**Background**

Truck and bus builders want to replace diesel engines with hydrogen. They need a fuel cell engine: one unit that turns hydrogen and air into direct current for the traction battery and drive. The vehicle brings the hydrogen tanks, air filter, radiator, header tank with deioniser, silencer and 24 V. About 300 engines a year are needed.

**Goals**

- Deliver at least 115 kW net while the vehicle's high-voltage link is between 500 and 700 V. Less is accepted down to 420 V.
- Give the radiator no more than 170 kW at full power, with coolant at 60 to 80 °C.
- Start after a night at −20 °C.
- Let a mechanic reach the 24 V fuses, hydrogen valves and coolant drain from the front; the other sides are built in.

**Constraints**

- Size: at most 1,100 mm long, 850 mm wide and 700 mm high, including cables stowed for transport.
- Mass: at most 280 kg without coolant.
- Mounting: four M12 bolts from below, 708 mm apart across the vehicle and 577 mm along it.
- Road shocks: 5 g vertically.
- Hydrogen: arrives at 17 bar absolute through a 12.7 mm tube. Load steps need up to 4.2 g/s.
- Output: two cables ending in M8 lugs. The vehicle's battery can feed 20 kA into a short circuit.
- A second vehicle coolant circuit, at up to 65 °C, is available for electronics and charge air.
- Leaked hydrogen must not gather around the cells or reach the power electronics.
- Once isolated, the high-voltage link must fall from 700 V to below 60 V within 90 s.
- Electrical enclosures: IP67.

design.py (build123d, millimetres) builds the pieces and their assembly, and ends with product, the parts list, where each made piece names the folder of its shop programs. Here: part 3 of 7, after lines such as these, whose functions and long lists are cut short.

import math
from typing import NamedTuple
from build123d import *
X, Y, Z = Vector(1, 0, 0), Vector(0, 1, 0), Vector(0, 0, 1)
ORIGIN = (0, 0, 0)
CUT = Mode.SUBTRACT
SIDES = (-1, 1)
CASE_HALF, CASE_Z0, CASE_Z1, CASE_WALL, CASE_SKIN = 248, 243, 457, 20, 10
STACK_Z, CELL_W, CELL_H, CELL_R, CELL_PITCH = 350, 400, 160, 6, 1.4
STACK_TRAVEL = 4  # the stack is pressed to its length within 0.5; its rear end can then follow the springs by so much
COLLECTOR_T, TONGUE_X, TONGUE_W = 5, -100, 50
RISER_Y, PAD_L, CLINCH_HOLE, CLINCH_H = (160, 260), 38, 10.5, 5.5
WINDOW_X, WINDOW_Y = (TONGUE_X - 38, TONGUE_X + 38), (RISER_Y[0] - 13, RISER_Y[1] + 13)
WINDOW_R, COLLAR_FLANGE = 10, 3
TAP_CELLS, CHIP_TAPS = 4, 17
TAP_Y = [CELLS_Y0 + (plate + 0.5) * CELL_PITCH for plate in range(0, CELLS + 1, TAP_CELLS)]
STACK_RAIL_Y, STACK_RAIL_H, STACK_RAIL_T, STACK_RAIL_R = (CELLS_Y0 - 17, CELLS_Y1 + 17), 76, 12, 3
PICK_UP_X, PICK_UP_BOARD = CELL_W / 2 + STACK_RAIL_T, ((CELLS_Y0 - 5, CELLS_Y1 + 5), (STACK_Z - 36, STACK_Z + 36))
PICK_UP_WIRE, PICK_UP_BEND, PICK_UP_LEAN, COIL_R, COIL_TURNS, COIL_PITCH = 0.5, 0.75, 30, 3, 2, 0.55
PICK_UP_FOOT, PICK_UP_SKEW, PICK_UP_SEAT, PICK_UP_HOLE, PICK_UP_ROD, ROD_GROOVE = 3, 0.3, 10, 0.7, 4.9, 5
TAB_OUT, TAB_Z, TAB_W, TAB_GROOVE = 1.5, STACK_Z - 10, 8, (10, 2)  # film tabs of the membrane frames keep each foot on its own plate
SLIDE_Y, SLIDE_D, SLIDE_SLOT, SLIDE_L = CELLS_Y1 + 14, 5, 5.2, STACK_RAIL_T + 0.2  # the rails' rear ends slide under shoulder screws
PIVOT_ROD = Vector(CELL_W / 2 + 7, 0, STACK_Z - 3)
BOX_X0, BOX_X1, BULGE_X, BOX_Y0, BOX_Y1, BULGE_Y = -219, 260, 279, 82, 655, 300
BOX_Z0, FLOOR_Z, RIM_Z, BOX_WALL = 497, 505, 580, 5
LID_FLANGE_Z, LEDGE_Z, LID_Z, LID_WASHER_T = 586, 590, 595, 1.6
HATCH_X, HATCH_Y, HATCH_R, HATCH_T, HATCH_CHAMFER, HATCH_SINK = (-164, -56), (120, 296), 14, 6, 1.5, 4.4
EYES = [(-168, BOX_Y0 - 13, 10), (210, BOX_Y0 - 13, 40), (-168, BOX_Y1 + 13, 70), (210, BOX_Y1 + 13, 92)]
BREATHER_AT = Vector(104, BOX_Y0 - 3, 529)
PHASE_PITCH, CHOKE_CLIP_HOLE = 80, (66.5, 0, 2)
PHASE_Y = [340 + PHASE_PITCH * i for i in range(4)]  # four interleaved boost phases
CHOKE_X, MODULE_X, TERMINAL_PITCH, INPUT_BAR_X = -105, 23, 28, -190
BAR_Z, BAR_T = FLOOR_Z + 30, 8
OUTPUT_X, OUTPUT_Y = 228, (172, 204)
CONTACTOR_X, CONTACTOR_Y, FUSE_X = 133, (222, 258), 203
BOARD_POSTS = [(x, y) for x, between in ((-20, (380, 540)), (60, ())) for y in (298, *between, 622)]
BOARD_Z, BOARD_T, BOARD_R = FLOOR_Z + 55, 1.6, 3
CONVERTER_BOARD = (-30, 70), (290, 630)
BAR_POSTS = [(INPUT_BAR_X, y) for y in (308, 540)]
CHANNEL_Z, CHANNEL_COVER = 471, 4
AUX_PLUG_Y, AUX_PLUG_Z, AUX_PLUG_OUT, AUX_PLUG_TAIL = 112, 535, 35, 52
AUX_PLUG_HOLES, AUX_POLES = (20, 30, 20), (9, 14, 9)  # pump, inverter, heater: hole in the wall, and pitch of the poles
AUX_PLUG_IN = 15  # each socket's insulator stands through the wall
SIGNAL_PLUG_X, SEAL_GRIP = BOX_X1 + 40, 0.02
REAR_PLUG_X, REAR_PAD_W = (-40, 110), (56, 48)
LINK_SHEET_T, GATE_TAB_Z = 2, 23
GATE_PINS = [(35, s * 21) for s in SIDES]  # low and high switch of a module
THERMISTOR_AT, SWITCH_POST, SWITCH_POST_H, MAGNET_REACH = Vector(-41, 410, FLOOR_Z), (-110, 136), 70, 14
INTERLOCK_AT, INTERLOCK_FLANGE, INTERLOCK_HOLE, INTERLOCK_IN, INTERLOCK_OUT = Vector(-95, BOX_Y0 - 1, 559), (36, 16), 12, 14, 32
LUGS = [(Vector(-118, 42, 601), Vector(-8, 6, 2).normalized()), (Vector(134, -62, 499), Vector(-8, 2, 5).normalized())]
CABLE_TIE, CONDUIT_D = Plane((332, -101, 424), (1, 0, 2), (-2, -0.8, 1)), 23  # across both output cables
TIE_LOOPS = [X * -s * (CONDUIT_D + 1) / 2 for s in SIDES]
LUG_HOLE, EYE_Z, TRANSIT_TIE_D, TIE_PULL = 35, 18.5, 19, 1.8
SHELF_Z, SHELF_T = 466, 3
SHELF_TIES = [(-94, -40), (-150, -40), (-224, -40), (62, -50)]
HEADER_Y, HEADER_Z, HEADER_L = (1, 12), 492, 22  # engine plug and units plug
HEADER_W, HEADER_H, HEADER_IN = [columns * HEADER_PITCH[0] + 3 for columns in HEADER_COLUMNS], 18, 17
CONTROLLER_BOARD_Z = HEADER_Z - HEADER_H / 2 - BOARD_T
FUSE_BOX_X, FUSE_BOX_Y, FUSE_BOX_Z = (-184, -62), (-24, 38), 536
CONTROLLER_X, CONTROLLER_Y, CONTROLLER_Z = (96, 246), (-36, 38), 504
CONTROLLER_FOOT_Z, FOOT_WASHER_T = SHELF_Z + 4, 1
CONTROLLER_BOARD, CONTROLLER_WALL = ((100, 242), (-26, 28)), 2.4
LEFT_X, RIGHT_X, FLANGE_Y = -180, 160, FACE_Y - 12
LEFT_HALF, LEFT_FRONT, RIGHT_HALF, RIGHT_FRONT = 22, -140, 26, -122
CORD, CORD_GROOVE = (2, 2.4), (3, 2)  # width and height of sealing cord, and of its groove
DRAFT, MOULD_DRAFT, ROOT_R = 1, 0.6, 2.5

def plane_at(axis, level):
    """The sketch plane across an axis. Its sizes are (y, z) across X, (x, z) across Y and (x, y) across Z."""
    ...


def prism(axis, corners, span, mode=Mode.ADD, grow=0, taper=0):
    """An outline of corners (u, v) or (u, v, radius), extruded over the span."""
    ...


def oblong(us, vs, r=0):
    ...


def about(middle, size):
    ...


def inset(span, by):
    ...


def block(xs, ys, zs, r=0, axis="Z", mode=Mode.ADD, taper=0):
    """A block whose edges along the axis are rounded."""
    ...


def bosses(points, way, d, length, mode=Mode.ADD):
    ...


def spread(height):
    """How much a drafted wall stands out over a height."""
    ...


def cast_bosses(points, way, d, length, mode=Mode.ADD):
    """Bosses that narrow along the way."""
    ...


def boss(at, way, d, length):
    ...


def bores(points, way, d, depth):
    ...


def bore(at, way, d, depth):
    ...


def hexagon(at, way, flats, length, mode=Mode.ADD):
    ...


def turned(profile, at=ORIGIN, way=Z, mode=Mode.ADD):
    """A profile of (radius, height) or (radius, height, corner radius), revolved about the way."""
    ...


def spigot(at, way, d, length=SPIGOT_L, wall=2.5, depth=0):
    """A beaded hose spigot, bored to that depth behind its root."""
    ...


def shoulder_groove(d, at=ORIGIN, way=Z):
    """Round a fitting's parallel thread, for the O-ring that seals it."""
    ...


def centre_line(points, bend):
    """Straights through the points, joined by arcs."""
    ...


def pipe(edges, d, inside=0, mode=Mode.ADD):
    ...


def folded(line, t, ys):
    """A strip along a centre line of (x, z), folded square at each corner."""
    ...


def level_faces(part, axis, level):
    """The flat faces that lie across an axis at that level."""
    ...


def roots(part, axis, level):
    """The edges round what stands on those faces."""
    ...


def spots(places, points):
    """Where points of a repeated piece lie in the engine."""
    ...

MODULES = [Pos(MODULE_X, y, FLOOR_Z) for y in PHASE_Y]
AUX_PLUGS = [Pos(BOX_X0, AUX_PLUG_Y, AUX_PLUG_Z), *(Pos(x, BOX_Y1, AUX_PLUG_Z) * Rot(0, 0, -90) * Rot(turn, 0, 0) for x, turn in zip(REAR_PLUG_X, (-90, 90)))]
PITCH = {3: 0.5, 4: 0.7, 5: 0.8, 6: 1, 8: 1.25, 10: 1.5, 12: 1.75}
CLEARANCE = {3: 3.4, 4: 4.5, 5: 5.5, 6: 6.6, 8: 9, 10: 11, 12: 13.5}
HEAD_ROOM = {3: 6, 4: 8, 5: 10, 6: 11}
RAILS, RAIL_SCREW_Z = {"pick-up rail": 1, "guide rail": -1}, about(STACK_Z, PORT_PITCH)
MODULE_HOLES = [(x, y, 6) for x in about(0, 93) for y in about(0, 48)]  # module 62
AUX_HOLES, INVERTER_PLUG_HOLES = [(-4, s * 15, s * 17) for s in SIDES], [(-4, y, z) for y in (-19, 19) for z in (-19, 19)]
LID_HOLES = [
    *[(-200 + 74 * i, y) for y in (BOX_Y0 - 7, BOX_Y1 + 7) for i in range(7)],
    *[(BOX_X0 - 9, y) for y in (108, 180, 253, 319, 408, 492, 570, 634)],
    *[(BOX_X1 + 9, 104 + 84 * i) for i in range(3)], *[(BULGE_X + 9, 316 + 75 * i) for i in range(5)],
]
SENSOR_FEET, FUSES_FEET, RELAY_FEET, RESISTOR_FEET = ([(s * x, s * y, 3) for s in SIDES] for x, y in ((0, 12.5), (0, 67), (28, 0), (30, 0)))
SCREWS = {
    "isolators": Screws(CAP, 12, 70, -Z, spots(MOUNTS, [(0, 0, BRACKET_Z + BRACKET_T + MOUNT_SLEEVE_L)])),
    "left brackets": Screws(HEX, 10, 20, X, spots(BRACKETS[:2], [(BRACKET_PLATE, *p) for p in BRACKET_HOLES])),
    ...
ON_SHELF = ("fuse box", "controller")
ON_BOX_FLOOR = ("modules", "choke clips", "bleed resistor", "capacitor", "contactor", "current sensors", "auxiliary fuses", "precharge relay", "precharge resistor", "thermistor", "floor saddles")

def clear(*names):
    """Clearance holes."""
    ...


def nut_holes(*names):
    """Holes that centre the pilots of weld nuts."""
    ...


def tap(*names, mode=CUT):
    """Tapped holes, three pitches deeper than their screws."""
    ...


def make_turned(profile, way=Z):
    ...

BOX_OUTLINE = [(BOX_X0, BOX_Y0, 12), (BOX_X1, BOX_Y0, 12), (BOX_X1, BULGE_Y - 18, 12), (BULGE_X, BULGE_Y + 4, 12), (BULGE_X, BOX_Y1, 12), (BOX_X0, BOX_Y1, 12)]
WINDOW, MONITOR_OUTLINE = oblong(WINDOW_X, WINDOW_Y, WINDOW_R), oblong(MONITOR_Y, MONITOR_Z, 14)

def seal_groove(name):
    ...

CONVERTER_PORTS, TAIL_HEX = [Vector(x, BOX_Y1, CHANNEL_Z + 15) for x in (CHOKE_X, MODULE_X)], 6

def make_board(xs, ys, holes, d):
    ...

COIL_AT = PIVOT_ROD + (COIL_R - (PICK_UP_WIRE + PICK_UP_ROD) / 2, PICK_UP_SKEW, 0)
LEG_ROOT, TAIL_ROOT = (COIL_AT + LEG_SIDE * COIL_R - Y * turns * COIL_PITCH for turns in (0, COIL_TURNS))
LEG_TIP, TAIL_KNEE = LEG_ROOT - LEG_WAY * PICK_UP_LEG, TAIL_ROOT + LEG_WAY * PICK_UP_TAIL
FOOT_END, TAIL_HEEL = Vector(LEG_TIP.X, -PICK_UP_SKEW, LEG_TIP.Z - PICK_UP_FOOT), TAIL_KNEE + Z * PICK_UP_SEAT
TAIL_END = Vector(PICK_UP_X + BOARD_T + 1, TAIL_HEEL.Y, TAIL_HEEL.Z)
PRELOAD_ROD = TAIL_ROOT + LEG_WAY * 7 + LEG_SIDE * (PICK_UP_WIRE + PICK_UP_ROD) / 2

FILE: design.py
RAIL_WEBS = [TAP_Y[0] - 5, *(y + 2.2 for y in TAP_Y[CHIP_TAPS:-1:CHIP_TAPS]), TAP_Y[-1] + 5]
RAIL_WINDOWS, RAIL_WINDOW_Z, RAIL_WINDOW_R = [inset(span, 1.25) for span in zip(RAIL_WEBS, RAIL_WEBS[1:])], (STACK_Z - 14, STACK_Z + 24), 3.5


def make_pick_up_spring():  # the two turns of its coil are drawn as a plain ring
    """Its coil sits on one rod and is wound up by the other, so that its foot presses on the edge of a plate with 0.5 N.
    The foot lies between two film tabs, which take it along as the stack settles. Its tail seats under the board."""
    r = PICK_UP_WIRE / 2 + 0.02
    with BuildPart() as spring:
        turned(oblong(about(COIL_R, 2 * r), (-r, COIL_TURNS * COIL_PITCH + r)), COIL_AT, -Y)
        pipe(centre_line([FOOT_END, LEG_TIP, LEG_ROOT], PICK_UP_BEND), PICK_UP_WIRE)
        pipe(centre_line([TAIL_ROOT, TAIL_KNEE, TAIL_HEEL, TAIL_END], PICK_UP_BEND), PICK_UP_WIRE)
    return spring.part


def make_pick_up_rod():
    return make_plunger(PICK_UP_ROD, STACK_RAIL_Y[1] - STACK_RAIL_Y[0])


def stack_rail(side):
    """A rail on each side keeps the cells in line under road shocks. It is fixed at the front, and forked at the rear."""
    block((side * CELL_W / 2, side * PICK_UP_X), STACK_RAIL_Y, about(STACK_Z, STACK_RAIL_H), STACK_RAIL_R, "X")
    for z in RAIL_SCREW_Z:
        block((side * CELL_W / 2, side * PICK_UP_X), (SLIDE_Y - STACK_TRAVEL, STACK_RAIL_Y[1]), about(z, SLIDE_SLOT), mode=CUT)
        bore((side * CELL_W / 2, SLIDE_Y - STACK_TRAVEL, z), X * side, SLIDE_SLOT, STACK_RAIL_T)


def make_pick_up_rail():
    """The springs press each rod into its groove."""
    with BuildPart() as rail:
        stack_rail(1)
        for ys in RAIL_WINDOWS:
            block((CELL_W / 2, PICK_UP_X), ys, RAIL_WINDOW_Z, RAIL_WINDOW_R, "X", CUT)
        for rod, side in ((PIVOT_ROD, -1), (PRELOAD_ROD, 1)):
            bore((rod.X, STACK_RAIL_Y[0], rod.Z), Y, ROD_GROOVE, STACK_RAIL_Y[1] - STACK_RAIL_Y[0])
            block((rod.X, rod.X + side * STACK_RAIL_T), STACK_RAIL_Y, about(rod.Z, ROD_GROOVE), mode=CUT)
        block((CELL_W / 2, CELL_W / 2 + TAB_GROOVE[1]), STACK_RAIL_Y, about(TAB_Z, TAB_GROOVE[0]), mode=CUT)
        clear("pick-up rail")
        tap("pick-up board")
    return rail.part


def make_pick_up_board():
    with BuildPart() as board:
        add(make_board(*PICK_UP_BOARD, [p[1:] for p in SCREWS["pick-up board"].heads], CLEARANCE[3]))
        bores([(y + TAIL_END.Y, TAIL_END.Z) for y in TAP_Y], Z, PICK_UP_HOLE, BOARD_T)
    return board.part


def make_guide_rail():
    with BuildPart() as rail:
        stack_rail(-1)
        clear("guide rail")
    return rail.part


COLLAR_Z = (CASE_Z1 - CASE_SKIN, FLOOR_Z + 10)
DAM_Z, POTTING_Z = (COLLAR_Z[0], COLLAR_Z[0] + 6), (COLLAR_Z[0] + 6, COLLAR_Z[0] + 31)


def collar_room():
    with BuildPart() as room:
        prism("Z", WINDOW, COLLAR_Z, grow=-2.9, taper=1.2)
    return room.part


def make_terminal_collar():
    """Insulates both tongues between the case and the converter."""
    with BuildPart() as collar:
        prism("Z", WINDOW, (CASE_Z1, CASE_Z1 + COLLAR_FLANGE), grow=3, taper=DRAFT)
        for end in COLLAR_Z:
            prism("Z", WINDOW, (CASE_Z1, end), grow=-1, taper=DRAFT)
        fillet(roots(collar, Axis.Z, CASE_Z1) + roots(collar, Axis.Z, CASE_Z1 + COLLAR_FLANGE), 1)
        add(collar_room(), mode=CUT)
    return collar.part


def tongue_slots(zs, grip=0):
    for y, side in zip(RISER_Y, SIDES):
        block(about(TONGUE_X, TONGUE_W - grip), about(y - side * COLLECTOR_T / 2, COLLECTOR_T - grip), zs, mode=CUT)


def make_collar_dam():  # stretched over the tongues, it is the floor for the potting
    with BuildPart() as dam:
        prism("Z", WINDOW, DAM_Z, grow=-2.8)
        tongue_slots(DAM_Z, 0.2)
    return dam.part


def make_terminal_potting():
    """Shuts the stack's hydrogen out of the converter. It is soft, and lets the rear tongue follow the cells as they settle."""
    with BuildPart() as potting:
        add(collar_room())
        prism("Z", WINDOW, POTTING_Z, Mode.INTERSECT)
        tongue_slots(POTTING_Z)
    return potting.part


# Converter

RIM_T, THICK_WALL, SOCKET_WALL, BLANK_BOSS = 7, 11.5, 13, (33, BOX_Y0 - 10, 512)
PAD_Z, FLANGE_Z = (BOX_Z0 + 6, RIM_Z - 10.5), RIM_Z - RIM_T
SIGNAL_PAD = ((94, 111), (547, PAD_Z[1]))
PRYING_LUG = oblong((148, 172), (BOX_Y0 - 11, BOX_Y0 + 2), 3)
INTERLOCK_OUTLINE = oblong(about(INTERLOCK_AT.X, INTERLOCK_FLANGE[0]), about(INTERLOCK_AT.Z, INTERLOCK_FLANGE[1]), 5)
SOCKET_PADS = [("X", 1, BOX_X1, (110, 232)), ("X", -1, BOX_X0, (94, 136)), *[("Y", 1, BOX_Y1, about(x, w)) for x, w in zip(REAR_PLUG_X, REAR_PAD_W)]]  # axis, side, face, width
SOCKET_WINDOWS = [oblong(inset(OUTPUT_Y, -14.5), (516.5, 551.5), 5), oblong((106, 130), (551, 565), 3)]
FLOOR_PAD = [(BOX_X0 + 18, 104, 12), (BOX_X1 - 20, 104, 12), (BOX_X1 - 20, 330, 12), (BULGE_X - 14, 360, 12), (BULGE_X - 14, 636, 12), (BOX_X0 + 18, 636, 12)]
POST_HOLES = [(BAR_POSTS, 6, 12), ([*BOARD_POSTS, SWITCH_POST], 4, 11)]
COLLAR_SEAT = (3.5, COLLAR_FLANGE + CORD_GROOVE[1])  # width and depth


def cooling_loop(width, end):
    """A U of that width under the chokes and the modules."""
    w, y = width / 2, PHASE_Y[0] - 10
    return [(CHOKE_X - w, end, 8), (CHOKE_X - w, y - w, w), (MODULE_X + w, y - w, w), (MODULE_X + w, end, 8),
            (MODULE_X - w, end, 8), (MODULE_X - w, y + w, 10), (CHOKE_X + w, y + w, 10), (CHOKE_X + w, end, 8)]


def thickened(x, wall, width):
    """The corners with which the front or rear wall steps in behind a socket."""
    s = 1 if wall == BOX_Y0 else -1
    return [(x + s * along, wall + s * inward, 6) for along, inward in zip((-width / 2 - 6, -width / 2, width / 2, width / 2 + 6), (BOX_WALL, THICK_WALL, THICK_WALL, BOX_WALL))]


CHANNEL_REBATE, RUN_OUT, RUN_OUT_D = cooling_loop(46, BOX_Y1 - 11), (CHOKE_X - 36, 460), 30  # the stir weld ends on that land
ROOM_OUTLINE = [
    (BOX_X0 + THICK_WALL, BOX_Y0 + BOX_WALL, 7), *thickened(INTERLOCK_AT.X, BOX_Y0, INTERLOCK_FLANGE[0]), (BOX_X1 - THICK_WALL, BOX_Y0 + BOX_WALL, 7),
    (BOX_X1 - THICK_WALL, 234, 6), (BOX_X1 - BOX_WALL, 240, 6), (BOX_X1 - BOX_WALL, BULGE_Y - 16, 17), (BULGE_X - BOX_WALL, BULGE_Y + 6, 7),
    (BULGE_X - BOX_WALL, BOX_Y1 - BOX_WALL, 7), *[corner for x, w in zip(REAR_PLUG_X[::-1], REAR_PAD_W[::-1]) for corner in thickened(x, BOX_Y1, w - 2)],
    (BOX_X0 + BOX_WALL, BOX_Y1 - BOX_WALL, 7), (BOX_X0 + BOX_WALL, 142, 6), (BOX_X0 + THICK_WALL, 136, 6),
]


def box_end_details(stock):
    """Feet, lifting bosses, ribs and seats on the front and rear walls, which lie in cores."""
    sole, root = CASE_Z1 - stock, BOX_Z0 + 4
    with BuildPart() as details:
        prism("Z", PRYING_LUG, (RIM_Z - 8, RIM_Z + stock))
        block((BOX_X1 - 4, BOX_X1 + 7), (95, 108), (520, 545), 2, "X")
        block((BOX_X1 - 4, BOX_X1 + stock), *SIGNAL_PAD)
        block((BOX_X1 - 4, BOX_X1 + 3.7), SIGNAL_PAD[0], (PAD_Z[1], FLANGE_Z))
        for x, top in ((-160, 533), (-124, 533), (BLANK_BOSS[0], 538), (168, 533), (204, 533)):
            turned([(0, 4), (4, 4), (4, top - BOX_Z0, 2), (0, top - BOX_Z0)], (x, BOX_Y0 + 1, BOX_Z0))
        boss(BLANK_BOSS, Y, 16, 14)
        boss(Vector(SCREWS["earth"].heads[0]) - Y * stock, Y, 13, 14 + stock)
        boss(BREATHER_AT - Y * stock, Y, 28, 6 + stock)
        prism("Y", INTERLOCK_OUTLINE, (INTERLOCK_AT.Y - stock, BOX_Y0 + 3), grow=1)
        for x, y, z in SCREWS["converter"].heads:
            s = 1 if y < BOX_Y0 else -1
            side = [(-11, sole, 0), (38, sole, 0), (38, BOX_Z0, 4), (43, BOX_Z0, 0), (43, root, 0), (24, root, 0), (24, z, 5), (-11, z, 3)]
            flank = [(15, sole, 0), (15, BOX_Z0, 4), (20, BOX_Z0, 0), (20, root, 0)]
            with BuildPart():
                prism("X", [(y + s * u, v, r) for u, v, r in side], about(x, 40))
                prism("Y", [(x + k * u, v, r) for k in SIDES for u, v, r in flank[::k]], about(y, 90), Mode.INTERSECT)
        for x, y, _ in EYES:
            s = 1 if y < BOX_Y0 else -1
            wall = y + 16 * s
            prism("Z", [(x - 9, wall), (x - 9, y - 9 * s, 8.9), (x + 9, y - 9 * s, 8.9), (x + 9, wall)], (RIM_Z - 15, RIM_Z))
            for rib in about(x, 13):
                prism("X", [(y, RIM_Z - 15), (wall, RIM_Z - 15), (wall, RIM_Z - 38)], about(rib, 4))
    return details.part

def box_underside(stock):
    """The finned water channel, the neck round the stack's tongues, and a boss under each screw of the floor."""
    top, walls = BOX_Z0 + 4, cooling_loop(62, BOX_Y1 - 2)
    posts = [tuple(p)[:2] for name in ON_BOX_FLOOR for p in SCREWS[name].heads] + [p for places, *_ in POST_HOLES for p in places]
    screw_boss = make_turned([(0, -1), (10.5, -1), (10.5, 0), (7.5, 0, ROOT_R), (7.1, 10), (0, 10)], -Z)
    with BuildPart() as underside:
        prism("Z", BOX_OUTLINE, (BOX_Z0, top), grow=BOX_WALL)
        prism("Z", walls, (top, CHANNEL_Z - stock), taper=DRAFT)
        cast_bosses([(*RUN_OUT, top)], -Z, RUN_OUT_D, top - CHANNEL_Z + stock)
        block(inset(WINDOW_X, -14), inset(WINDOW_Y, -14), (top, CASE_Z1 - stock), 22, taper=DRAFT)
        prism("Z", cooling_loop(40, BOX_Y1 - 14), (BOX_Z0, CHANNEL_Z - stock), CUT, taper=-2 * DRAFT)
        with BuildSketch(plane_at("Z", BOX_Z0)):
            with Locations(*[(p.X, sum(PHASE_Y) / 4 + 25) for p in CONVERTER_PORTS]), GridLocations(11, 0, 3, 1):
                RectangleRounded(4.5, 260, 2)
        extrude(amount=13, dir=-Z, taper=2 * DRAFT)
        bed = level_faces(underside, Axis.Z, BOX_Z0).sort_by(SortBy.AREA)[0]
        fillet([*roots(underside, Axis.Z, BOX_Z0), *bed.outer_wire().edges()], ROOT_R)
        prism("Z", BOX_OUTLINE, (CASE_Z1 - stock, top), Mode.INTERSECT, grow=-6)
        for port in CONVERTER_PORTS:
            block(about(port.X, 56), (BOX_Y1 - 10, BOX_Y1 - 2), (top, CHANNEL_Z - stock), 3, taper=DRAFT)
            boss(port + Y * stock, -Y, 27, 8)
        with Locations(*[(*p, BOX_Z0) for p in posts]):
            add(screw_boss)
    return underside.part


def box_outside(stock=0):
    """The box as its pattern shapes it, parted at the rim."""
    with BuildPart() as box:
        prism("Z", BOX_OUTLINE, (FLANGE_Z, BOX_Z0), taper=DRAFT)
        fillet(box.faces().sort_by(Axis.Z)[0].edges(), 4)
        prism("Z", BOX_OUTLINE, (RIM_Z + stock, FLANGE_Z), grow=4 + spread(stock), taper=DRAFT)
        fillet(roots(box, Axis.Z, FLANGE_Z), ROOT_R)
        for axis, side, face, width in SOCKET_PADS:
            section = [(face + side * out, z) for out, z in ((-4, PAD_Z[0]), (0.7 * stock, PAD_Z[0]), (1.2 * stock, PAD_Z[1]), (3.7, PAD_Z[1]), (3.7, FLANGE_Z), (-4, FLANGE_Z))]
            prism("Y" if axis == "X" else "X", section, width)
            prism(axis, oblong(width, PAD_Z), (face, face - side * 2), taper=-50)  # blends the pad into the wall
        cast_bosses([(x, y, RIM_Z + stock) for x, y in LID_HOLES], -Z, 13.5 + 4 * spread(stock), 10 + stock)
        add([box_end_details(stock), box_underside(stock)])
    return box.part


def box_room(stock=0):
    floor = FLOOR_Z - 2.5
    with BuildPart() as room:
        prism("Z", ROOM_OUTLINE, (RIM_Z + stock, floor), grow=spread(stock), taper=DRAFT)
        fillet(level_faces(room, Axis.Z, floor).edges(), 3)
        prism("Z", FLOOR_PAD, (floor, FLOOR_Z + stock), CUT)
        fillet(roots(room, Axis.Z, floor), 2)
    return room.part


def make_converter_box():
    with BuildPart() as holes:
        tap("lid", "earth", "output socket", "signal socket", "interlock socket", "side plug", "rear plugs", *ON_BOX_FLOOR, mode=Mode.ADD)
        for posts, d, depth in POST_HOLES:
            bosses([(*p, FLOOR_Z) for p in posts], -Z, d, depth)
        bosses([(x, y, RIM_Z) for x, y, _ in EYES], -Z, 8, 15)
    with BuildPart() as openings:
        prism("Z", WINDOW, (CASE_Z1, FLOOR_Z))
        prism("Z", WINDOW, (CASE_Z1, CASE_Z1 + COLLAR_SEAT[1]), grow=COLLAR_SEAT[0])
        prism("Z", CHANNEL_REBATE, (CHANNEL_Z, CHANNEL_Z + CHANNEL_COVER))
        for window in SOCKET_WINDOWS:
            prism("X", window, (BOX_X1 - SOCKET_WALL, BOX_X1))
        for place, d in zip(AUX_PLUGS, AUX_PLUG_HOLES):
            boss(place.position, place.x_axis.direction, d, SOCKET_WALL)
        bosses(CONVERTER_PORTS, -Y, 16, 16)
        boss(BREATHER_AT, Y, 12, 12)
        boss(INTERLOCK_AT, Y, INTERLOCK_HOLE, INTERLOCK_IN)
        boss(BLANK_BOSS, Y, 6, 10)
    with BuildPart() as box:
        add(box_outside())
        add([box_room(), openings.part, holes.part], mode=CUT)
        seal_groove("lid")
        seal_groove("neck")
        clear("converter")
    return box.part


def make_channel_cover():  # friction-stir welded into the box
    with BuildPart() as cover:
        prism("Z", CHANNEL_REBATE, (CHANNEL_Z, CHANNEL_Z + CHANNEL_COVER), grow=-0.1)
    return cover.part


CROWN_X, CROWN_Y, CROWN_NOTCH_Y = (-212, 251), (98, 644), 529
CROWN = [*oblong(CROWN_X, CROWN_Y, 8), *[(CROWN_X[0] + x, CROWN_NOTCH_Y + y, 8) for x, y in ((0, 20), (10, 10), (10, -10), (0, -20))]]
RECESS_X, RECESS_Y, RECESS_Z, LID_WALL = (58, 196), (592, 633), LID_Z - 8, 5
HATCH_OPENING, EYE_NOTCH_D = oblong(inset(HATCH_X, 19), inset(HATCH_Y, 20), 10), 25


def lid_outside(stock=0):
    face, flange = RIM_Z - stock, LID_FLANGE_Z - 1
    with BuildPart() as lid:
        prism("Z", BOX_OUTLINE, (face, LEDGE_Z), grow=spread(stock) - 2, taper=DRAFT)
        fillet(lid.faces().sort_by(Axis.Z)[-1].edges(), 2)
        prism("Z", CROWN, (LEDGE_Z, LID_Z), taper=DRAFT)
        block(RECESS_X, RECESS_Y, (LID_Z, RECESS_Z), 8, mode=CUT, taper=10)
        fillet(level_faces(lid, Axis.Z, LID_Z).edges() + level_faces(lid, Axis.Z, RECESS_Z).edges(), ROOT_R)
        prism("Z", BOX_OUTLINE, (face, flange), grow=4 + spread(stock), taper=DRAFT)
        fillet(roots(lid, Axis.Z, flange) + roots(lid, Axis.Z, LEDGE_Z), 2)
        prism("Z", PRYING_LUG, (face, flange), grow=spread(stock), taper=DRAFT)
        cast_bosses([(x, y, face) for x, y in LID_HOLES], Z, 13.5 + 4 * spread(stock), LID_FLANGE_Z - face)
    return lid.part


def lid_room(stock=0):
    face, roof, ribs, under_recess = RIM_Z - stock, LID_Z - LID_WALL, (-40, 110), RECESS_Z - LID_WALL
    with BuildPart() as room:
        prism("Z", CROWN, (face, roof), grow=spread(stock) - LID_WALL, taper=DRAFT)
        block(HATCH_X, HATCH_Y, (LID_Z - 11, roof), HATCH_R, mode=CUT)
        for x in ribs:
            block(about(x, 4), (BOX_Y0, BOX_Y1), (roof - 4, roof), mode=CUT)
        for xs, y in zip(zip((BOX_X0, *ribs), (*ribs, BOX_X1)), (440, 380, 320)):  # staggered, so that no four ribs meet
            block(xs, about(y, 4), (roof - 4, roof), mode=CUT)
        block(inset(RECESS_X, -LID_WALL), (RECESS_Y[0] - LID_WALL, BOX_Y1), (under_recess, roof), 10, mode=CUT)
        fillet(level_faces(room, Axis.Z, roof).edges() + level_faces(room, Axis.Z, under_recess).edges().sort_by(Axis.Y)[-1:], 2)
        with BuildPart() as under_ledge:
            block((CROWN_X[1] - 20, BULGE_X - 7), (BULGE_Y + 8, CROWN_Y[1] - 8), (face, LEDGE_Z - LID_WALL), 6, taper=DRAFT)
            fillet(under_ledge.faces().sort_by(Axis.Z)[-1].edges(), ROOT_R)
    return room.part


def make_converter_lid():
    with BuildPart() as lid:
        add(lid_outside())
        add(lid_room(), mode=CUT)
        bores([(x, y, RIM_Z) for x, y, _ in EYES], Z, EYE_NOTCH_D, LID_Z - RIM_Z)
        prism("Z", HATCH_OPENING, (RIM_Z, LID_Z), CUT)
        seal_groove("hatch")
        clear("lid")
        tap("hatch")
    return lid.part


def make_hatch():
    with BuildPart() as hatch:
        block(HATCH_X, HATCH_Y, (LID_Z, LID_Z + HATCH_T), HATCH_R)
        chamfer(hatch.faces().sort_by(Axis.Z)[-1].edges(), HATCH_CHAMFER)
        bores(SCREWS["hatch"].heads, Z, HEAD_ROOM[4], HATCH_SINK)
        clear("hatch")
    return hatch.part


def make_eye_bolt():
    with BuildPart() as eye:
        turned([(0, -13), (4, -13), (4, 0), (8, 0), (8, 2), (5, 7), (0, 7)])
        with Locations((0, 0, EYE_Z)):
            Torus(13, 3.2, rotation=(90, 0, 0))
    return eye.part


def make_breather():
    with BuildPart() as breather:
        turned([(0, -7), (6, -7), (6, 0), (10.5, 0), (10.5, 1.5), (7, 1.5), (7, 9, 2), (0, 9)])
        hexagon((0, 0, 1.5), Z, 17, 4.5)
        shoulder_groove(12)
    return breather.part


def make_vent_valve():
    """Air leaves by the side windows; an umbrella under the cap shuts against water from outside."""
    with BuildPart() as valve:
        turned([(0, -7), (6, -7), (6, 0), (8, 0), (8, 18, 1.5), (0, 18)])
        hexagon(ORIGIN, Z, 17, 6)
        bore(Z * -7, Z, 9, 22)
        for way in (X, Y):
            bore(Z * 11 - way * 9, way, 6, 18)
        shoulder_groove(12)
    return valve.part


def make_hose_tail():
    with BuildPart() as tail:
        boss(ORIGIN, -Z, 16, 10)
        hexagon(ORIGIN, Z, 22, TAIL_HEX)
        spigot(Z * TAIL_HEX, Z, 16, depth=16)
        shoulder_groove(16)
    return tail.part


CHOKE_AXIS_Z, CHOKE_WINDOW, CHOKE_WINDOW_W = 32, 37, 58
WINDING_L, WINDING_BUILD, CHEEK_T, BARRIER_T, BARRIER_H = 60, 12, 2, 1, 58  # 7 of creepage from the winding to each yoke
CHOKE_LEG = oblong(about(0, 32), about(CHOKE_AXIS_Z, 32), 4)


def make_choke_core():  # half of a powder E core
    with BuildPart() as core:
        block((0, 53), (-38, 38), (0, 50))
        block((0, CHOKE_WINDOW), about(0, CHOKE_WINDOW_W), (0, 50), mode=CUT)
        prism("X", CHOKE_LEG, (0, CHOKE_WINDOW))
    return core.part


def make_choke_former():
    with BuildPart() as former:
        prism("X", CHOKE_LEG, (-CHOKE_WINDOW, CHOKE_WINDOW), grow=1)
        prism("X", CHOKE_LEG, (-CHOKE_WINDOW, CHOKE_WINDOW), CUT, grow=0.1)
    return former.part


def make_choke_winding():  # copper strip wound on edge
    with BuildPart() as winding:
        prism("X", CHOKE_LEG, about(0, WINDING_L), grow=WINDING_BUILD)
        prism("X", CHOKE_LEG, about(0, WINDING_L), CUT, grow=1)
    return winding.part


def make_choke_cheek():  # a fork of aramid board at each end of the winding, pushed up over the former when the leads are welded
    xs = (WINDING_L / 2, WINDING_L / 2 + CHEEK_T)
    with BuildPart() as cheek:
        prism("X", CHOKE_LEG, xs, grow=WINDING_BUILD)
        for lift in (0, 2 * WINDING_BUILD):
            prism("X", [(y, z + lift, r) for y, z, r in CHOKE_LEG], xs, CUT, grow=1)
    return cheek.part


def make_choke_barrier():  # aramid board between the winding and an outer leg, from yoke to yoke and 8 above the core
    with BuildPart() as barrier:
        block(about(0, 2 * CHOKE_WINDOW - 0.4), (CHOKE_WINDOW_W / 2 - BARRIER_T, CHOKE_WINDOW_W / 2), (0, BARRIER_H), 1, "Y")
    return barrier.part


CHOKE_CLIP = [(42, 51), (57.2, 51), (57.2, 1), (72.5, 1)], 2, about(0, 30)


def make_choke_pad():  # 5 thick, squeezed to 4: at 6 W/mK it passes the winding's 110 W to the cooled floor with 38 K
    with BuildPart() as pad:
        block(about(0, WINDING_L), about(0, 32), (0, 5))
    return pad.part


def make_choke_clip():  # holds the yokes of two cores down
    with BuildPart() as clip:
        folded(*CHOKE_CLIP)
        bore(CHOKE_CLIP_HOLE, -Z, CLEARANCE[5], CHOKE_CLIP[1])
    return clip.part


LEAD_T, LEAD_W, LEAD_START, LEAD_TOP, LEAD_DROP, LEAD_END = 3, 20, 25, 60, 60, 7
CHOKE_LEADS = {-1: (CHOKE_X - INPUT_BAR_X, BAR_Z + BAR_T - FLOOR_Z), 1: (MODULE_X - TERMINAL_PITCH - CHOKE_X, BAR_Z - FLOOR_Z)}  # reach and level of the hole


def make_choke_lead(side):
    (reach, level), top, drop, t = CHOKE_LEADS[side], LEAD_TOP, LEAD_DROP, LEAD_T
    with BuildPart() as lead:
        prism("Y", [(side * c[0], *c[1:]) for c in (
            (LEAD_START, top), (drop, top, t), (drop, level, 2 * t), (reach + LEAD_END, level), (reach + LEAD_END, level + t),
            (drop + t, level + t, t), (drop + t, top + t, 2 * t), (LEAD_START, top + t))], about(0, LEAD_W))
        bore((side * reach, 0, level), Z, CLEARANCE[6], t)
    return lead.part


def make_choke_input_lead():
    return make_choke_lead(-1)


def make_choke_output_lead():
    return make_choke_lead(1)


MODULE_TERMINALS = [(k * TERMINAL_PITCH, 0, BAR_Z - FLOOR_Z) for k in (-1, 0, 1)]


def gate_tabs(x, y, mode):
    """Gate, source and drain sense: tabs of 2.8 x 0.5."""
    for step in (-3, 0, 3):
        block(about(x, 2.8), about(y + step, 0.5), (GATE_TAB_Z, BAR_Z - FLOOR_Z), mode=mode)


def make_gate_connector():  # pushed on the module's tabs; its pins stand in the board
    with BuildPart() as connector:
        block(about(0, 4), about(0, 9), (GATE_TAB_Z, BOARD_Z - FLOOR_Z))
        gate_tabs(0, 0, CUT)
    return connector.part


def make_power_module():  # module 62
    with BuildPart() as module:
        block(about(0, 106.4), about(0, 61.4), (0, 23), 4)
        bores(MODULE_HOLES, Z, 16, 20)
        for x, _, z in MODULE_TERMINALS:
            block(about(x, 16), (-11, 11), (23, z))
        for x, y in GATE_PINS:
            gate_tabs(x, y, Mode.ADD)
        bores(MODULE_HOLES, -Z, 6.4, 6)
        bores(MODULE_TERMINALS, -Z, 6, 11)
    return module.part


def make_link_capacitor():
    """Its poles reach all four modules as two laminated sheets, the minus over the plus; a tab leads to the fuse."""
    plus, sheets, minus = MODULE_X + TERMINAL_PITCH, (PHASE_Y[0] - 30, PHASE_Y[-1] + 30), BAR_Z + BAR_T
    with BuildPart() as capacitor:
        block((82, 215), (305, 615), (FLOOR_Z, FLOOR_Z + 55), 5)
        for x, y, z in SCREWS["capacitor"].heads:
            block(about(x, 18), about(y, 18), (FLOOR_Z, z), 4)
        block((plus - 6, 82), sheets, (BAR_Z, minus))  # plus sheet and insulation
        block((MODULE_X - 9, 82), sheets, (minus, minus + LINK_SHEET_T))
        bores([(plus, y, BAR_Z + 3) for y in PHASE_Y], Z, 22, BAR_T)
        for at in spots(MODULES, GATE_PINS):
            block(about(at.X, 6), about(at.Y, 11), (BAR_Z, minus + LINK_SHEET_T), mode=CUT)
        block(about(FUSE_X, 20), (CONTACTOR_Y[1] - 11, 310), (BAR_Z - 8, BAR_Z))
        clear("capacitor", "module ends", "module minus")
        tap("fuse in", "link plus")
    return capacitor.part


def make_contactor():
    with BuildPart() as contactor:
        block((60, 118), (208, 276), (FLOOR_Z, FLOOR_Z + 62), 10, "X")
        block((44, 118), (208, 276), (FLOOR_Z, FLOOR_Z + 6), 4)
        block((118, 144), (208, 272), (FLOOR_Z, BAR_Z))
        block((118, 144), about(sum(CONTACTOR_Y) / 2, 3), (BAR_Z, BAR_Z + 16))
        clear("contactor")
        tap("contactor poles")
    return contactor.part


def make_output_fuse():
    with BuildPart() as fuse:
        block((CONTACTOR_X - 10, FUSE_X + 10), about(CONTACTOR_Y[1], 22), (BAR_Z, BAR_Z + 4), 2)
        boss((CONTACTOR_X + 14, CONTACTOR_Y[1], BAR_Z + 2), X, 36, FUSE_X - CONTACTOR_X - 28)
        clear("fuse in", "contactor poles")
    return fuse.part


def make_current_sensor():  # the bar lies in its slot
    with BuildPart() as sensor:
        block(about(0, 39), about(0, 16), (0, 42), 2)
        block(about(0, 12), about(0, 34), (0, 3), 4)
        block(about(0, 32), about(0, 16), (BAR_Z - FLOOR_Z - 1, 42), mode=CUT)
        bores(SENSOR_FEET, -Z, CLEARANCE[4], 3)
    return sensor.part


def make_phase_sensor():  # hangs by its pins under the board; the choke's lead lies in its slot
    with BuildPart() as sensor:
        block(about(0, 12), about(0, 32), (BAR_Z - 5, BOARD_Z - 2), 2)
        block(about(0, 6), about(0, 14), (BOARD_Z - 2, BOARD_Z), 1)  # stands it off the board's solder side
        block(about(0, 12), about(0, LEAD_W + 2), (BAR_Z - 5, BAR_Z + LEAD_T + 1), mode=CUT)
    return sensor.part


def make_auxiliary_fuses():
    with BuildPart() as holder:
        block(about(0, 40), about(0, 120), (0, 40), 3)
        block(about(0, 16), about(0, 146), (0, 3), 4)
        bosses([(x, -26, 40) for x in (-13, 0, 13)], Y, 11, 52)
        bores(FUSES_FEET, -Z, CLEARANCE[4], 3)
    return holder.part


def make_precharge_relay():
    with BuildPart() as relay:
        block(about(0, 44), about(0, 30), (0, 36), 2)
        block(about(0, 66), about(0, 14), (0, 3), 4)
        bores(RELAY_FEET, -Z, CLEARANCE[4], 3)
    return relay.part


def make_power_resistor():
    with BuildPart() as resistor:
        prism("X", [(-14, 0), (14, 0), (10, 24, 4), (-10, 24, 4)], about(0, 50))
        block(about(0, 70), about(0, 28), (0, 3), 3)
        bores(RESISTOR_FEET, -Z, CLEARANCE[4], 3)
    return resistor.part


def make_minus_bar():
    y, (x0, x1) = OUTPUT_Y[0] - 11, about(MODULE_X, 28)
    with BuildPart() as bar:
        prism("Z", [(-125, y, 3), (OUTPUT_X + 11, y, 3), (OUTPUT_X + 11, y + 22, 3), (x1, y + 22, 6), (x1, 595, 3), (x0, 595, 3), (x0, y + 40, 6), (-125, y + 40, 3)], (BAR_Z, BAR_Z + BAR_T))
        clear("stack terminals", "module minus", "output minus")
        tap("link minus")
    return bar.part


def make_input_bar():
    y, (x0, x1) = RISER_Y[1] - 41, about(INPUT_BAR_X, 30)
    with BuildPart() as bar:
        prism("Z", [(-75, y, 3), (-75, y + 40, 3), (x1, y + 40, 6), (x1, 595, 3), (x0, 595, 3), (x0, y + 26, 6), (x0 + 26, y, 6)], (BAR_Z, BAR_Z + BAR_T))
        clear("stack terminals", "bar posts")
        tap("choke inputs", "stack sense")
    return bar.part


def make_output_bar():
    a, b = about(CONTACTOR_Y[0], 22), about(OUTPUT_Y[1], 22)
    with BuildPart() as bar:
        prism("Z", [(122, a[0], 3), (150, a[0], 8), (180, b[0], 8), (OUTPUT_X + 11, b[0], 3), (OUTPUT_X + 11, b[1], 3), (186, b[1], 8), (156, a[1], 8), (122, a[1], 3)], (BAR_Z, BAR_Z + 4))
        clear("contactor poles", "output plus")
        tap("output sense")
    return bar.part


def make_stand_off(d, flats, length):
    with BuildPart() as post:
        hexagon(ORIGIN, Z, flats, length)
        boss(ORIGIN, -Z, d, 8)
        bore((0, 0, length), -Z, d, 11)
    return post.part


def make_converter_board():  # gate drive and control
    return make_board(*CONVERTER_BOARD, BOARD_POSTS, CLEARANCE[4])


def make_output_socket():
    middle = sum(OUTPUT_Y) / 2
    with BuildPart() as socket:
        block((BOX_X1, BOX_X1 + 6), about(middle, 86), (505, 569), 6, "X")
        block((BOX_X1 - 14, BOX_X1 + 30), inset(OUTPUT_Y, -14), (517, 551), 5, "X")
        block((OUTPUT_X - 12, BOX_X1 - 14), inset(OUTPUT_Y, -12), (521, BAR_Z))
        clear("output socket")
        tap("output minus", "output plus")
    return socket.part


CABLE_X, CABLE_Z = 315, 482


def make_output_plug():
    neck, (x0, x1), foot = BOX_X1 + 6, about(CABLE_X, 26), CABLE_Z + 9
    with BuildPart() as plug:
        prism("Y", [(neck, 513), (x0, 513, 3), (x0, foot, 3), (x1, foot, 3), (x1, 557, 4), (x1 - 7, 564, 4), (neck, 564)], inset(OUTPUT_Y, -16))
        fillet(plug.faces().filter_by(Axis.Y).edges().filter_by_position(Axis.X, neck + 1, x1), 1.5)
        for y in OUTPUT_Y:  # cable seals
            turned([(0, 0), (9.5, 0), (12, 9), (0, 9)], (CABLE_X, y, CABLE_Z))
        prism("Y", [(neck + 12, 561, 2), (x0, 561, 3), (x0, 522, 5), (x1 - 12, 522, 5), (x1 - 12, 567, 3), (neck + 12, 567, 2)], inset(OUTPUT_Y, -18))  # locking lever
        boss((x0 + 7, OUTPUT_Y[0] - 19.5, 538), Y, 8, OUTPUT_Y[1] - OUTPUT_Y[0] + 39)  # its pivots
        prism("X", oblong(inset(OUTPUT_Y, -14), (517, 551), 5), (BOX_X1, BOX_X1 + 30), CUT, grow=-SEAL_GRIP)
    return plug.part


def make_signal_socket():
    with BuildPart() as socket:
        block((BOX_X1, BOX_X1 + 3), (94, 142), (548, 568), 3, "X")
        block((BOX_X1 - 14, BOX_X1), (106.5, 129.5), (551.5, 564.5), 3, "X")
        block((BOX_X1, BOX_X1 + 22), (104, 132), (548, 568), 5, "X")
        block((BOX_X1 + 8, BOX_X1 + 22), (107, 129), (551, 565), 3, "X", CUT)
        clear("signal socket")
    return socket.part


def make_signal_plug():
    with BuildPart() as plug:
        block((BOX_X1 + 22, SIGNAL_PLUG_X), (105, 131), (549, 567), 4, "X")
        prism("X", oblong((107, 129), (551, 565), 3), (BOX_X1 + 8, BOX_X1 + 22), grow=SEAL_GRIP)  # nose with its seal
        for x in (24, 32):
            block(about(BOX_X1 + x, 3), (103, 133), (547, 569), 5, "X")
        block((BOX_X1 + 22, SIGNAL_PLUG_X - 2), about(118, 9), (567, 573))  # latch
    return plug.part


def make_interlock_socket():
    with BuildPart() as socket:
        prism("Y", INTERLOCK_OUTLINE, (INTERLOCK_AT.Y - 3, INTERLOCK_AT.Y))
        boss(INTERLOCK_AT, Y, INTERLOCK_HOLE - 0.4, INTERLOCK_IN)
        boss(INTERLOCK_AT, -Y, 15, 18)
        bore(INTERLOCK_AT - Y * 6, -Y, 11, 12)
        clear("interlock socket")
    return socket.part


def make_interlock_plug():
    x, y, z = INTERLOCK_AT
    with BuildPart() as plug:
        turned([(0, 6), (5.5 + SEAL_GRIP, 6), (5.5 + SEAL_GRIP, 18), (8.5, 18), (8.5, INTERLOCK_OUT, 2), (0, INTERLOCK_OUT)], INTERLOCK_AT, -Y)
        block(about(x, 7), (y - INTERLOCK_OUT + 3, y - 18), (z, z + 12), 1)  # latch
    return plug.part


def make_hatch_switch():
    with BuildPart() as switch:
        block(about(0, 14), (-6, MAGNET_REACH + 6), (0, 8), 2)
        boss(ORIGIN, -Z, 4, 8)
    return switch.part


def make_thermistor():
    with BuildPart() as thermistor:
        block(about(0, 8), (-4, 8), (0, 1), 3)
        block(about(0, 5), (5, 16), (0, 5), 2, "Y")
        bore(ORIGIN, Z, 4.3, 1)
    return thermistor.part


def make_cable_lug():  # lug M8 for 70 mm2, as crimped on its strands
    with BuildPart() as lug:
        turned([(0, 0), (8.25, 0), (8.25, 18), (2, 25), (0, 25)])
        block((-9, 9), (-2, 2), (17, 44), 8, "Y")
        bore((0, -2, LUG_HOLE), Y, 8.4, 4)
    return lug.part


def make_transit_tie():  # through the minus lug and a lifting eye
    hole = LUGS[0][0] + LUGS[0][1] * LUG_HOLE
    way = (Vector(*EYES[0][:2], RIM_Z + EYE_Z) - hole).normalized()
    r, axis = TRANSIT_TIE_D / 2, way.cross(Y)
    middle = hole + way * (r + TIE_PULL)
    with BuildPart() as tie:
        turned(oblong(about(r, 1.2), about(0, 3.6)), middle, axis)
        with Locations(Plane(middle, way, axis).location * Pos(0, r + 2)):
            Box(5, 4.5, 6)
    return tie.part


def make_cable_tie():
    """Laid as a figure of eight, which keeps the two conduits from chafing."""
    with BuildPart() as tie:
        with BuildSketch(), Locations(*TIE_LOOPS):
            Circle(CONDUIT_D / 2 + 1.2)
            Circle(CONDUIT_D / 2, mode=CUT)
        extrude(amount=1.8, both=True)
        with Locations(TIE_LOOPS[1] - X * (CONDUIT_D / 2 + 2.5)):
            Box(4.5, 5, 6)
    return tie.part


def make_vehicle_plug():
    with BuildPart() as plug:
        block((-14, 14), (-10, 10), (0, 30), 4)
        block((-15.5, 15.5), (-11.5, 11.5), (16, 34), 5)
        block((-4, 4), (-15, -10), (4, 28))  # latch
        block((-13, 13), (-9, 9), (24, 34), 3, mode=CUT)
    return plug.part


def make_auxiliary_plug():
    with BuildPart() as plug:
        block((-4, 0), (-20, 20), (-22, 22), 5, "X")
        boss(X * AUX_PLUG_IN, -X, AUX_PLUG_HOLES[0] - 0.5, AUX_PLUG_IN + 26)
        block(about(-AUX_PLUG_OUT, 24), (-11, 11), (-12, 13), 4, "Y")
        turned([(0, 0), (9.5, 0), (9.5, 42), (7, 46), (7, AUX_PLUG_TAIL), (0, AUX_PLUG_TAIL)], (-AUX_PLUG_OUT, 0, 0), -Z)
        bores(AUX_HOLES, X, CLEARANCE[4], 4)
    return plug.part


def make_inverter_plug():
    with BuildPart() as plug:
        block((-4, 0), about(0, 48), about(0, 48), 5, "X")
        boss(X * AUX_PLUG_IN, -X, AUX_PLUG_HOLES[1] - 0.5, AUX_PLUG_IN + 26)
        block(about(-AUX_PLUG_OUT, 36), about(0, 31), about(0, 36), 6, "Y")
        turned([(0, 0), (15, 0), (15, 42), (13, 46), (13, AUX_PLUG_TAIL), (0, AUX_PLUG_TAIL)], X * -AUX_PLUG_OUT, -Z)
        block((-AUX_PLUG_OUT, -8), about(0, 12), (14, 21), 2, "Y")  # latch
        bores(INVERTER_PLUG_HOLES, X, CLEARANCE[4], 4)
    return plug.part


def make_plug_lever():
    with BuildPart() as lever:
        prism("Y", [(-AUX_PLUG_OUT - x, z, r) for x, z, r in ((12, -26, 0), (18, -23, 2), (16, 0, 5), (18, 19, 4), (-6, 19, 3), (-6, 13, 0), (12, 13, 0))], (-10, 10))
    return lever.part


def make_tie_saddle():
    with BuildPart() as saddle:
        block((-10, 10), (-4.5, 4.5), (0, 6), 1.5)
        block((-4.5, 4.5), (-4.5, 4.5), (2, 6), mode=CUT)
        for x in (-7, 7):
            block(about(x, 3), (-4.5, 4.5), (2, 4), mode=CUT)
        bore(ORIGIN, Z, CLEARANCE[4], 2)
    return saddle.part


# Shelf with fuse box and controller

def make_shelf():
    with BuildPart() as shelf:
        prism("Z", [(-240, -44, 5), (40, -44, 5), (52, -54, 5), (256, -54, 5), (256, 48, 5), (206, 48, 3), (206, 126, 5), (-176, 126, 5), (-176, 48, 3),
                    (-214, 48, 3), (-214, 80, 5), (-240, 80, 5)], (SHELF_Z - SHELF_T, SHELF_Z))
        for x, y in SHELF_TIES:
            block(about(x, 7), about(y + 6, 3), (SHELF_Z - SHELF_T, SHELF_Z), mode=CUT)
        clear("shelf")
        nut_holes(*ON_SHELF)
    return shelf.part


def fuse_box_outline():
    (x0, x1), (y0, y1) = FUSE_BOX_X, FUSE_BOX_Y
    return [(x0 + 6, y0, 4), (x1 - 12, y0, 4), (x1, y0 + 12, 4), (x1, y1, 5), (x0, y1, 5), (x0, y0 + 6, 4)]


def make_fuse_box():
    with BuildPart() as box:
        prism("Z", fuse_box_outline(), (SHELF_Z + 14, FUSE_BOX_Z))
        prism("Z", fuse_box_outline(), (FUSE_BOX_Z, FUSE_BOX_Z + 5), grow=-1.5)
        block(inset(FUSE_BOX_X, 5), inset(FUSE_BOX_Y, 7), (SHELF_Z, SHELF_Z + 14), 4)
        block(inset(FUSE_BOX_X, -16), (14, 30), (SHELF_Z, SHELF_Z + 4), 5)
        for y in (-7.1, 11.1):
            block(inset(FUSE_BOX_X, -4), about(y, 2), (FUSE_BOX_Z - 28, FUSE_BOX_Z))
        for i in range(8):  # blade fuses
            block(about(-168 + 7 * i, 4), (-8, 12), (FUSE_BOX_Z, FUSE_BOX_Z + 12))
        for x in (-102, -83):  # relays
            block(about(x, 16), (-4, 20), (FUSE_BOX_Z, FUSE_BOX_Z + 15), 1)
        clear("fuse box")
    return box.part


def make_fuse_box_lid():
    with BuildPart() as lid:
        prism("Z", fuse_box_outline(), (FUSE_BOX_Z, FUSE_BOX_Z + 20), grow=1)
        for y, s, run in ((FUSE_BOX_Y[0] - 1, 1, 6), (FUSE_BOX_Y[1] + 1, -1, 14)):
            prism("X", [(y, FUSE_BOX_Z + 6), (y + s * run, FUSE_BOX_Z + 20), (y, FUSE_BOX_Z + 20)], inset(FUSE_BOX_X, -2), CUT)
        block(inset(FUSE_BOX_X, -4), (-6, 10), (FUSE_BOX_Z - 26, FUSE_BOX_Z + 16), 1.5)  # catches
        block(inset(FUSE_BOX_X, -0.1), (-6, 10), (FUSE_BOX_Z - 26, FUSE_BOX_Z), mode=CUT)
        prism("Z", fuse_box_outline(), (FUSE_BOX_Z, FUSE_BOX_Z + 5.2), CUT, grow=-1.4)
        block(inset(FUSE_BOX_X, 8), (-16, 22), (FUSE_BOX_Z, FUSE_BOX_Z + 18), 3, mode=CUT)
    return lid.part


CONTROLLER_OUTLINE, DIAGNOSTIC_X, DIAGNOSTIC_Z = oblong(CONTROLLER_X, CONTROLLER_Y, 5), (220, 240), (476, 496)
CONTROLLER_RIM_Z, CONTROLLER_GASKET_T, STOP_PAD_D, LID_SKIRT = CONTROLLER_Z - 1, 1.5, 5.6, 4  # the lid stops on four pads
HEADER_SLOTS = [  # open to the rim, so that the board goes in with its headers soldered on; they are bedded in sealant
    [(y + s * (width / 2 + play), z, r) for s in SIDES for play, z, r in ((0.1, HEADER_Z - HEADER_H / 2 - 0.1, 3), (0.35, CONTROLLER_RIM_Z, 0))[::s]]
    for y, width in zip(HEADER_Y, HEADER_W)]


def controller_room(corner, r):
    """The room inside the walls, which steps round a screw in each corner."""
    (x0, x1), (y0, y1), step = CONTROLLER_X, CONTROLLER_Y, [(CONTROLLER_WALL, corner, 1.5), (corner, corner, r), (corner, CONTROLLER_WALL, 1.5)]
    return [(x + sx * u, y + sy * v, radius) for x, y, sx, sy in ((x0, y0, 1, 1), (x1, y0, -1, 1), (x1, y1, -1, -1), (x0, y1, 1, -1)) for u, v, radius in step[::sx * sy]]


def screw_wells():  # cored square toward the walls, so that these stay even
    with BuildPart() as wells:
        for x, y, z in SCREWS["controller lid"].heads:
            radii = (2.9, 0.8)[::1 if (x < sum(CONTROLLER_X) / 2) == (y < sum(CONTROLLER_Y) / 2) else -1]
            square = oblong(about(x, HEAD_ROOM[3]), about(y, HEAD_ROOM[3]))
            prism("Z", [(u, v, r) for (u, v, _), r in zip(square, 2 * radii)], (z, SHELF_Z), taper=-MOULD_DRAFT)
    return wells.part

def make_controller_housing():
    front, floor = CONTROLLER_Y[0], SHELF_Z + CONTROLLER_WALL
    with BuildPart() as housing:
        prism("Z", CONTROLLER_OUTLINE, (SHELF_Z, CONTROLLER_RIM_Z), taper=MOULD_DRAFT)
        cast_bosses([(x, y, CONTROLLER_RIM_Z) for x, y, _ in SCREWS["controller lid"].heads], Z, STOP_PAD_D, CONTROLLER_Z - CONTROLLER_RIM_Z)
        for x, y, _ in SCREWS["controller"].heads:
            block(about(x, 16), (y - 7, front + 6), (SHELF_Z, CONTROLLER_FOOT_Z), 4, taper=DRAFT)
        for x in (116, 132, 196, 212):
            block(about(x, 2.5), (front - 3, front + 1), (SHELF_Z, SHELF_Z + 22), taper=MOULD_DRAFT)
        block(DIAGNOSTIC_X, (front + 1, front - 3), DIAGNOSTIC_Z, 3, "Y", taper=DRAFT)  # shroud of a diagnostic socket, which stays blind and has no contacts
        for x in about(sum(DIAGNOSTIC_X) / 2, 9):
            for z in about(sum(DIAGNOSTIC_Z) / 2, 9):
                block(about(x, 7), (front - 3, front + 1), about(z, 7), axis="Y", mode=CUT, taper=DRAFT)
        prism("Z", controller_room(9.4, 4.4), (CONTROLLER_Z, floor), CUT, taper=MOULD_DRAFT)
        for x, y, _ in SCREWS["controller board"].heads:
            turned([(1, floor), (3.2, floor), (3, CONTROLLER_BOARD_Z), (1.25, CONTROLLER_BOARD_Z)], (x, y, 0))
        fillet(level_faces(housing, Axis.Z, floor).sort_by(SortBy.AREA)[-1].edges(), 0.8)
        for slot, span in zip(HEADER_SLOTS, zip(CONTROLLER_X, inset(CONTROLLER_X, HEADER_IN))):
            prism("X", slot, span, CUT)
        add(screw_wells(), mode=CUT)
        clear("controller", "controller lid")
        tap("controller board")
    return housing.part


def thumb_arch(grow):
    """The lid's skirt rises over the diagnostic socket."""
    (x0, x1), low, high = inset(DIAGNOSTIC_X, 2 - grow), CONTROLLER_Z - LID_SKIRT, CONTROLLER_Z + 2 * grow - 0.5
    return [(x0, low), (x1, low), (x1 - 2, high, 2 + grow), (x0 + 2, high, 2 + grow)]


def controller_lid_room():
    with BuildPart() as room:
        prism("Z", CONTROLLER_OUTLINE, (CONTROLLER_Z - LID_SKIRT, CONTROLLER_Z), grow=0.3, taper=DRAFT)
        fillet(room.faces().sort_by(Axis.Z)[-1].edges(), 0.6)
        prism("Z", controller_room(8, 3), (CONTROLLER_Z + 13.5, CONTROLLER_Z), taper=-DRAFT)
        fillet(room.faces().sort_by(Axis.Z)[-1].edges(), 1)
        prism("Y", thumb_arch(0), about(CONTROLLER_Y[0] - 1, 4))
        cast_bosses([(x, y, CONTROLLER_Z) for x, y, _ in SCREWS["controller lid"].heads], Z, 3 - PITCH[3], 13)
    return room.part


def make_controller_lid():
    with BuildPart() as arch:
        prism("Z", CONTROLLER_OUTLINE, (CONTROLLER_Z - LID_SKIRT, CONTROLLER_Z + 8), grow=2, taper=DRAFT)
        prism("Y", thumb_arch(3), about(CONTROLLER_Y[0] - 1, 4), Mode.INTERSECT)
    with BuildPart() as lid:
        prism("Z", CONTROLLER_OUTLINE, (CONTROLLER_Z, CONTROLLER_Z + 16), taper=MOULD_DRAFT)
        fillet(lid.faces().sort_by(Axis.Z)[-1].edges(), 2.5)
        prism("Z", CONTROLLER_OUTLINE, (CONTROLLER_Z - LID_SKIRT, CONTROLLER_Z + 1.5), grow=2, taper=DRAFT)
        fillet(roots(lid, Axis.Z, CONTROLLER_Z + 1.5), 0.8)
        add(arch.part)
        add(controller_lid_room(), mode=CUT)
        tap("controller lid")
    return lid.part


def make_controller_gasket():  # closed-cell foam, squeezed by a third
    zs = about((CONTROLLER_RIM_Z + CONTROLLER_Z) / 2, CONTROLLER_GASKET_T)
    with BuildPart() as gasket:
        prism("Z", CONTROLLER_OUTLINE, zs)
        prism("Z", controller_room(9.4, 4.4), zs, CUT, grow=-1)
        bores([(x, y, zs[0]) for x, y, _ in SCREWS["controller lid"].heads], Z, STOP_PAD_D, CONTROLLER_GASKET_T)
    return gasket.part


def make_controller_plug(width):
    with BuildPart() as plug:
        block((0, HEADER_L), about(0, width + 4), (-HEADER_H / 2 - 2, 7.5), 3, "X")
        block((3, HEADER_L), about(0, width + 4), about(0, HEADER_H + 4), 3, "X")  # stands clear of the lid's skirt
        block((-HEADER_IN, 0), about(0, width), about(0, HEADER_H), 3, "X")  # its pins stand in the board
        block((-CONTROLLER_WALL, 0), about(0, width), (0, CONTROLLER_RIM_Z - HEADER_Z))  # fills the slot up to the gasket
    return plug.part


def make_controller_board():
    return make_board(*CONTROLLER_BOARD, [p[:2] for p in SCREWS["controller board"].heads], CLEARANCE[3])


# Manifolds

LEFT_SIDES, RIGHT_SIDES, RIGHT_TOP_R = about(LEFT_X, 2 * LEFT_HALF), about(RIGHT_X, 2 * RIGHT_HALF), 8
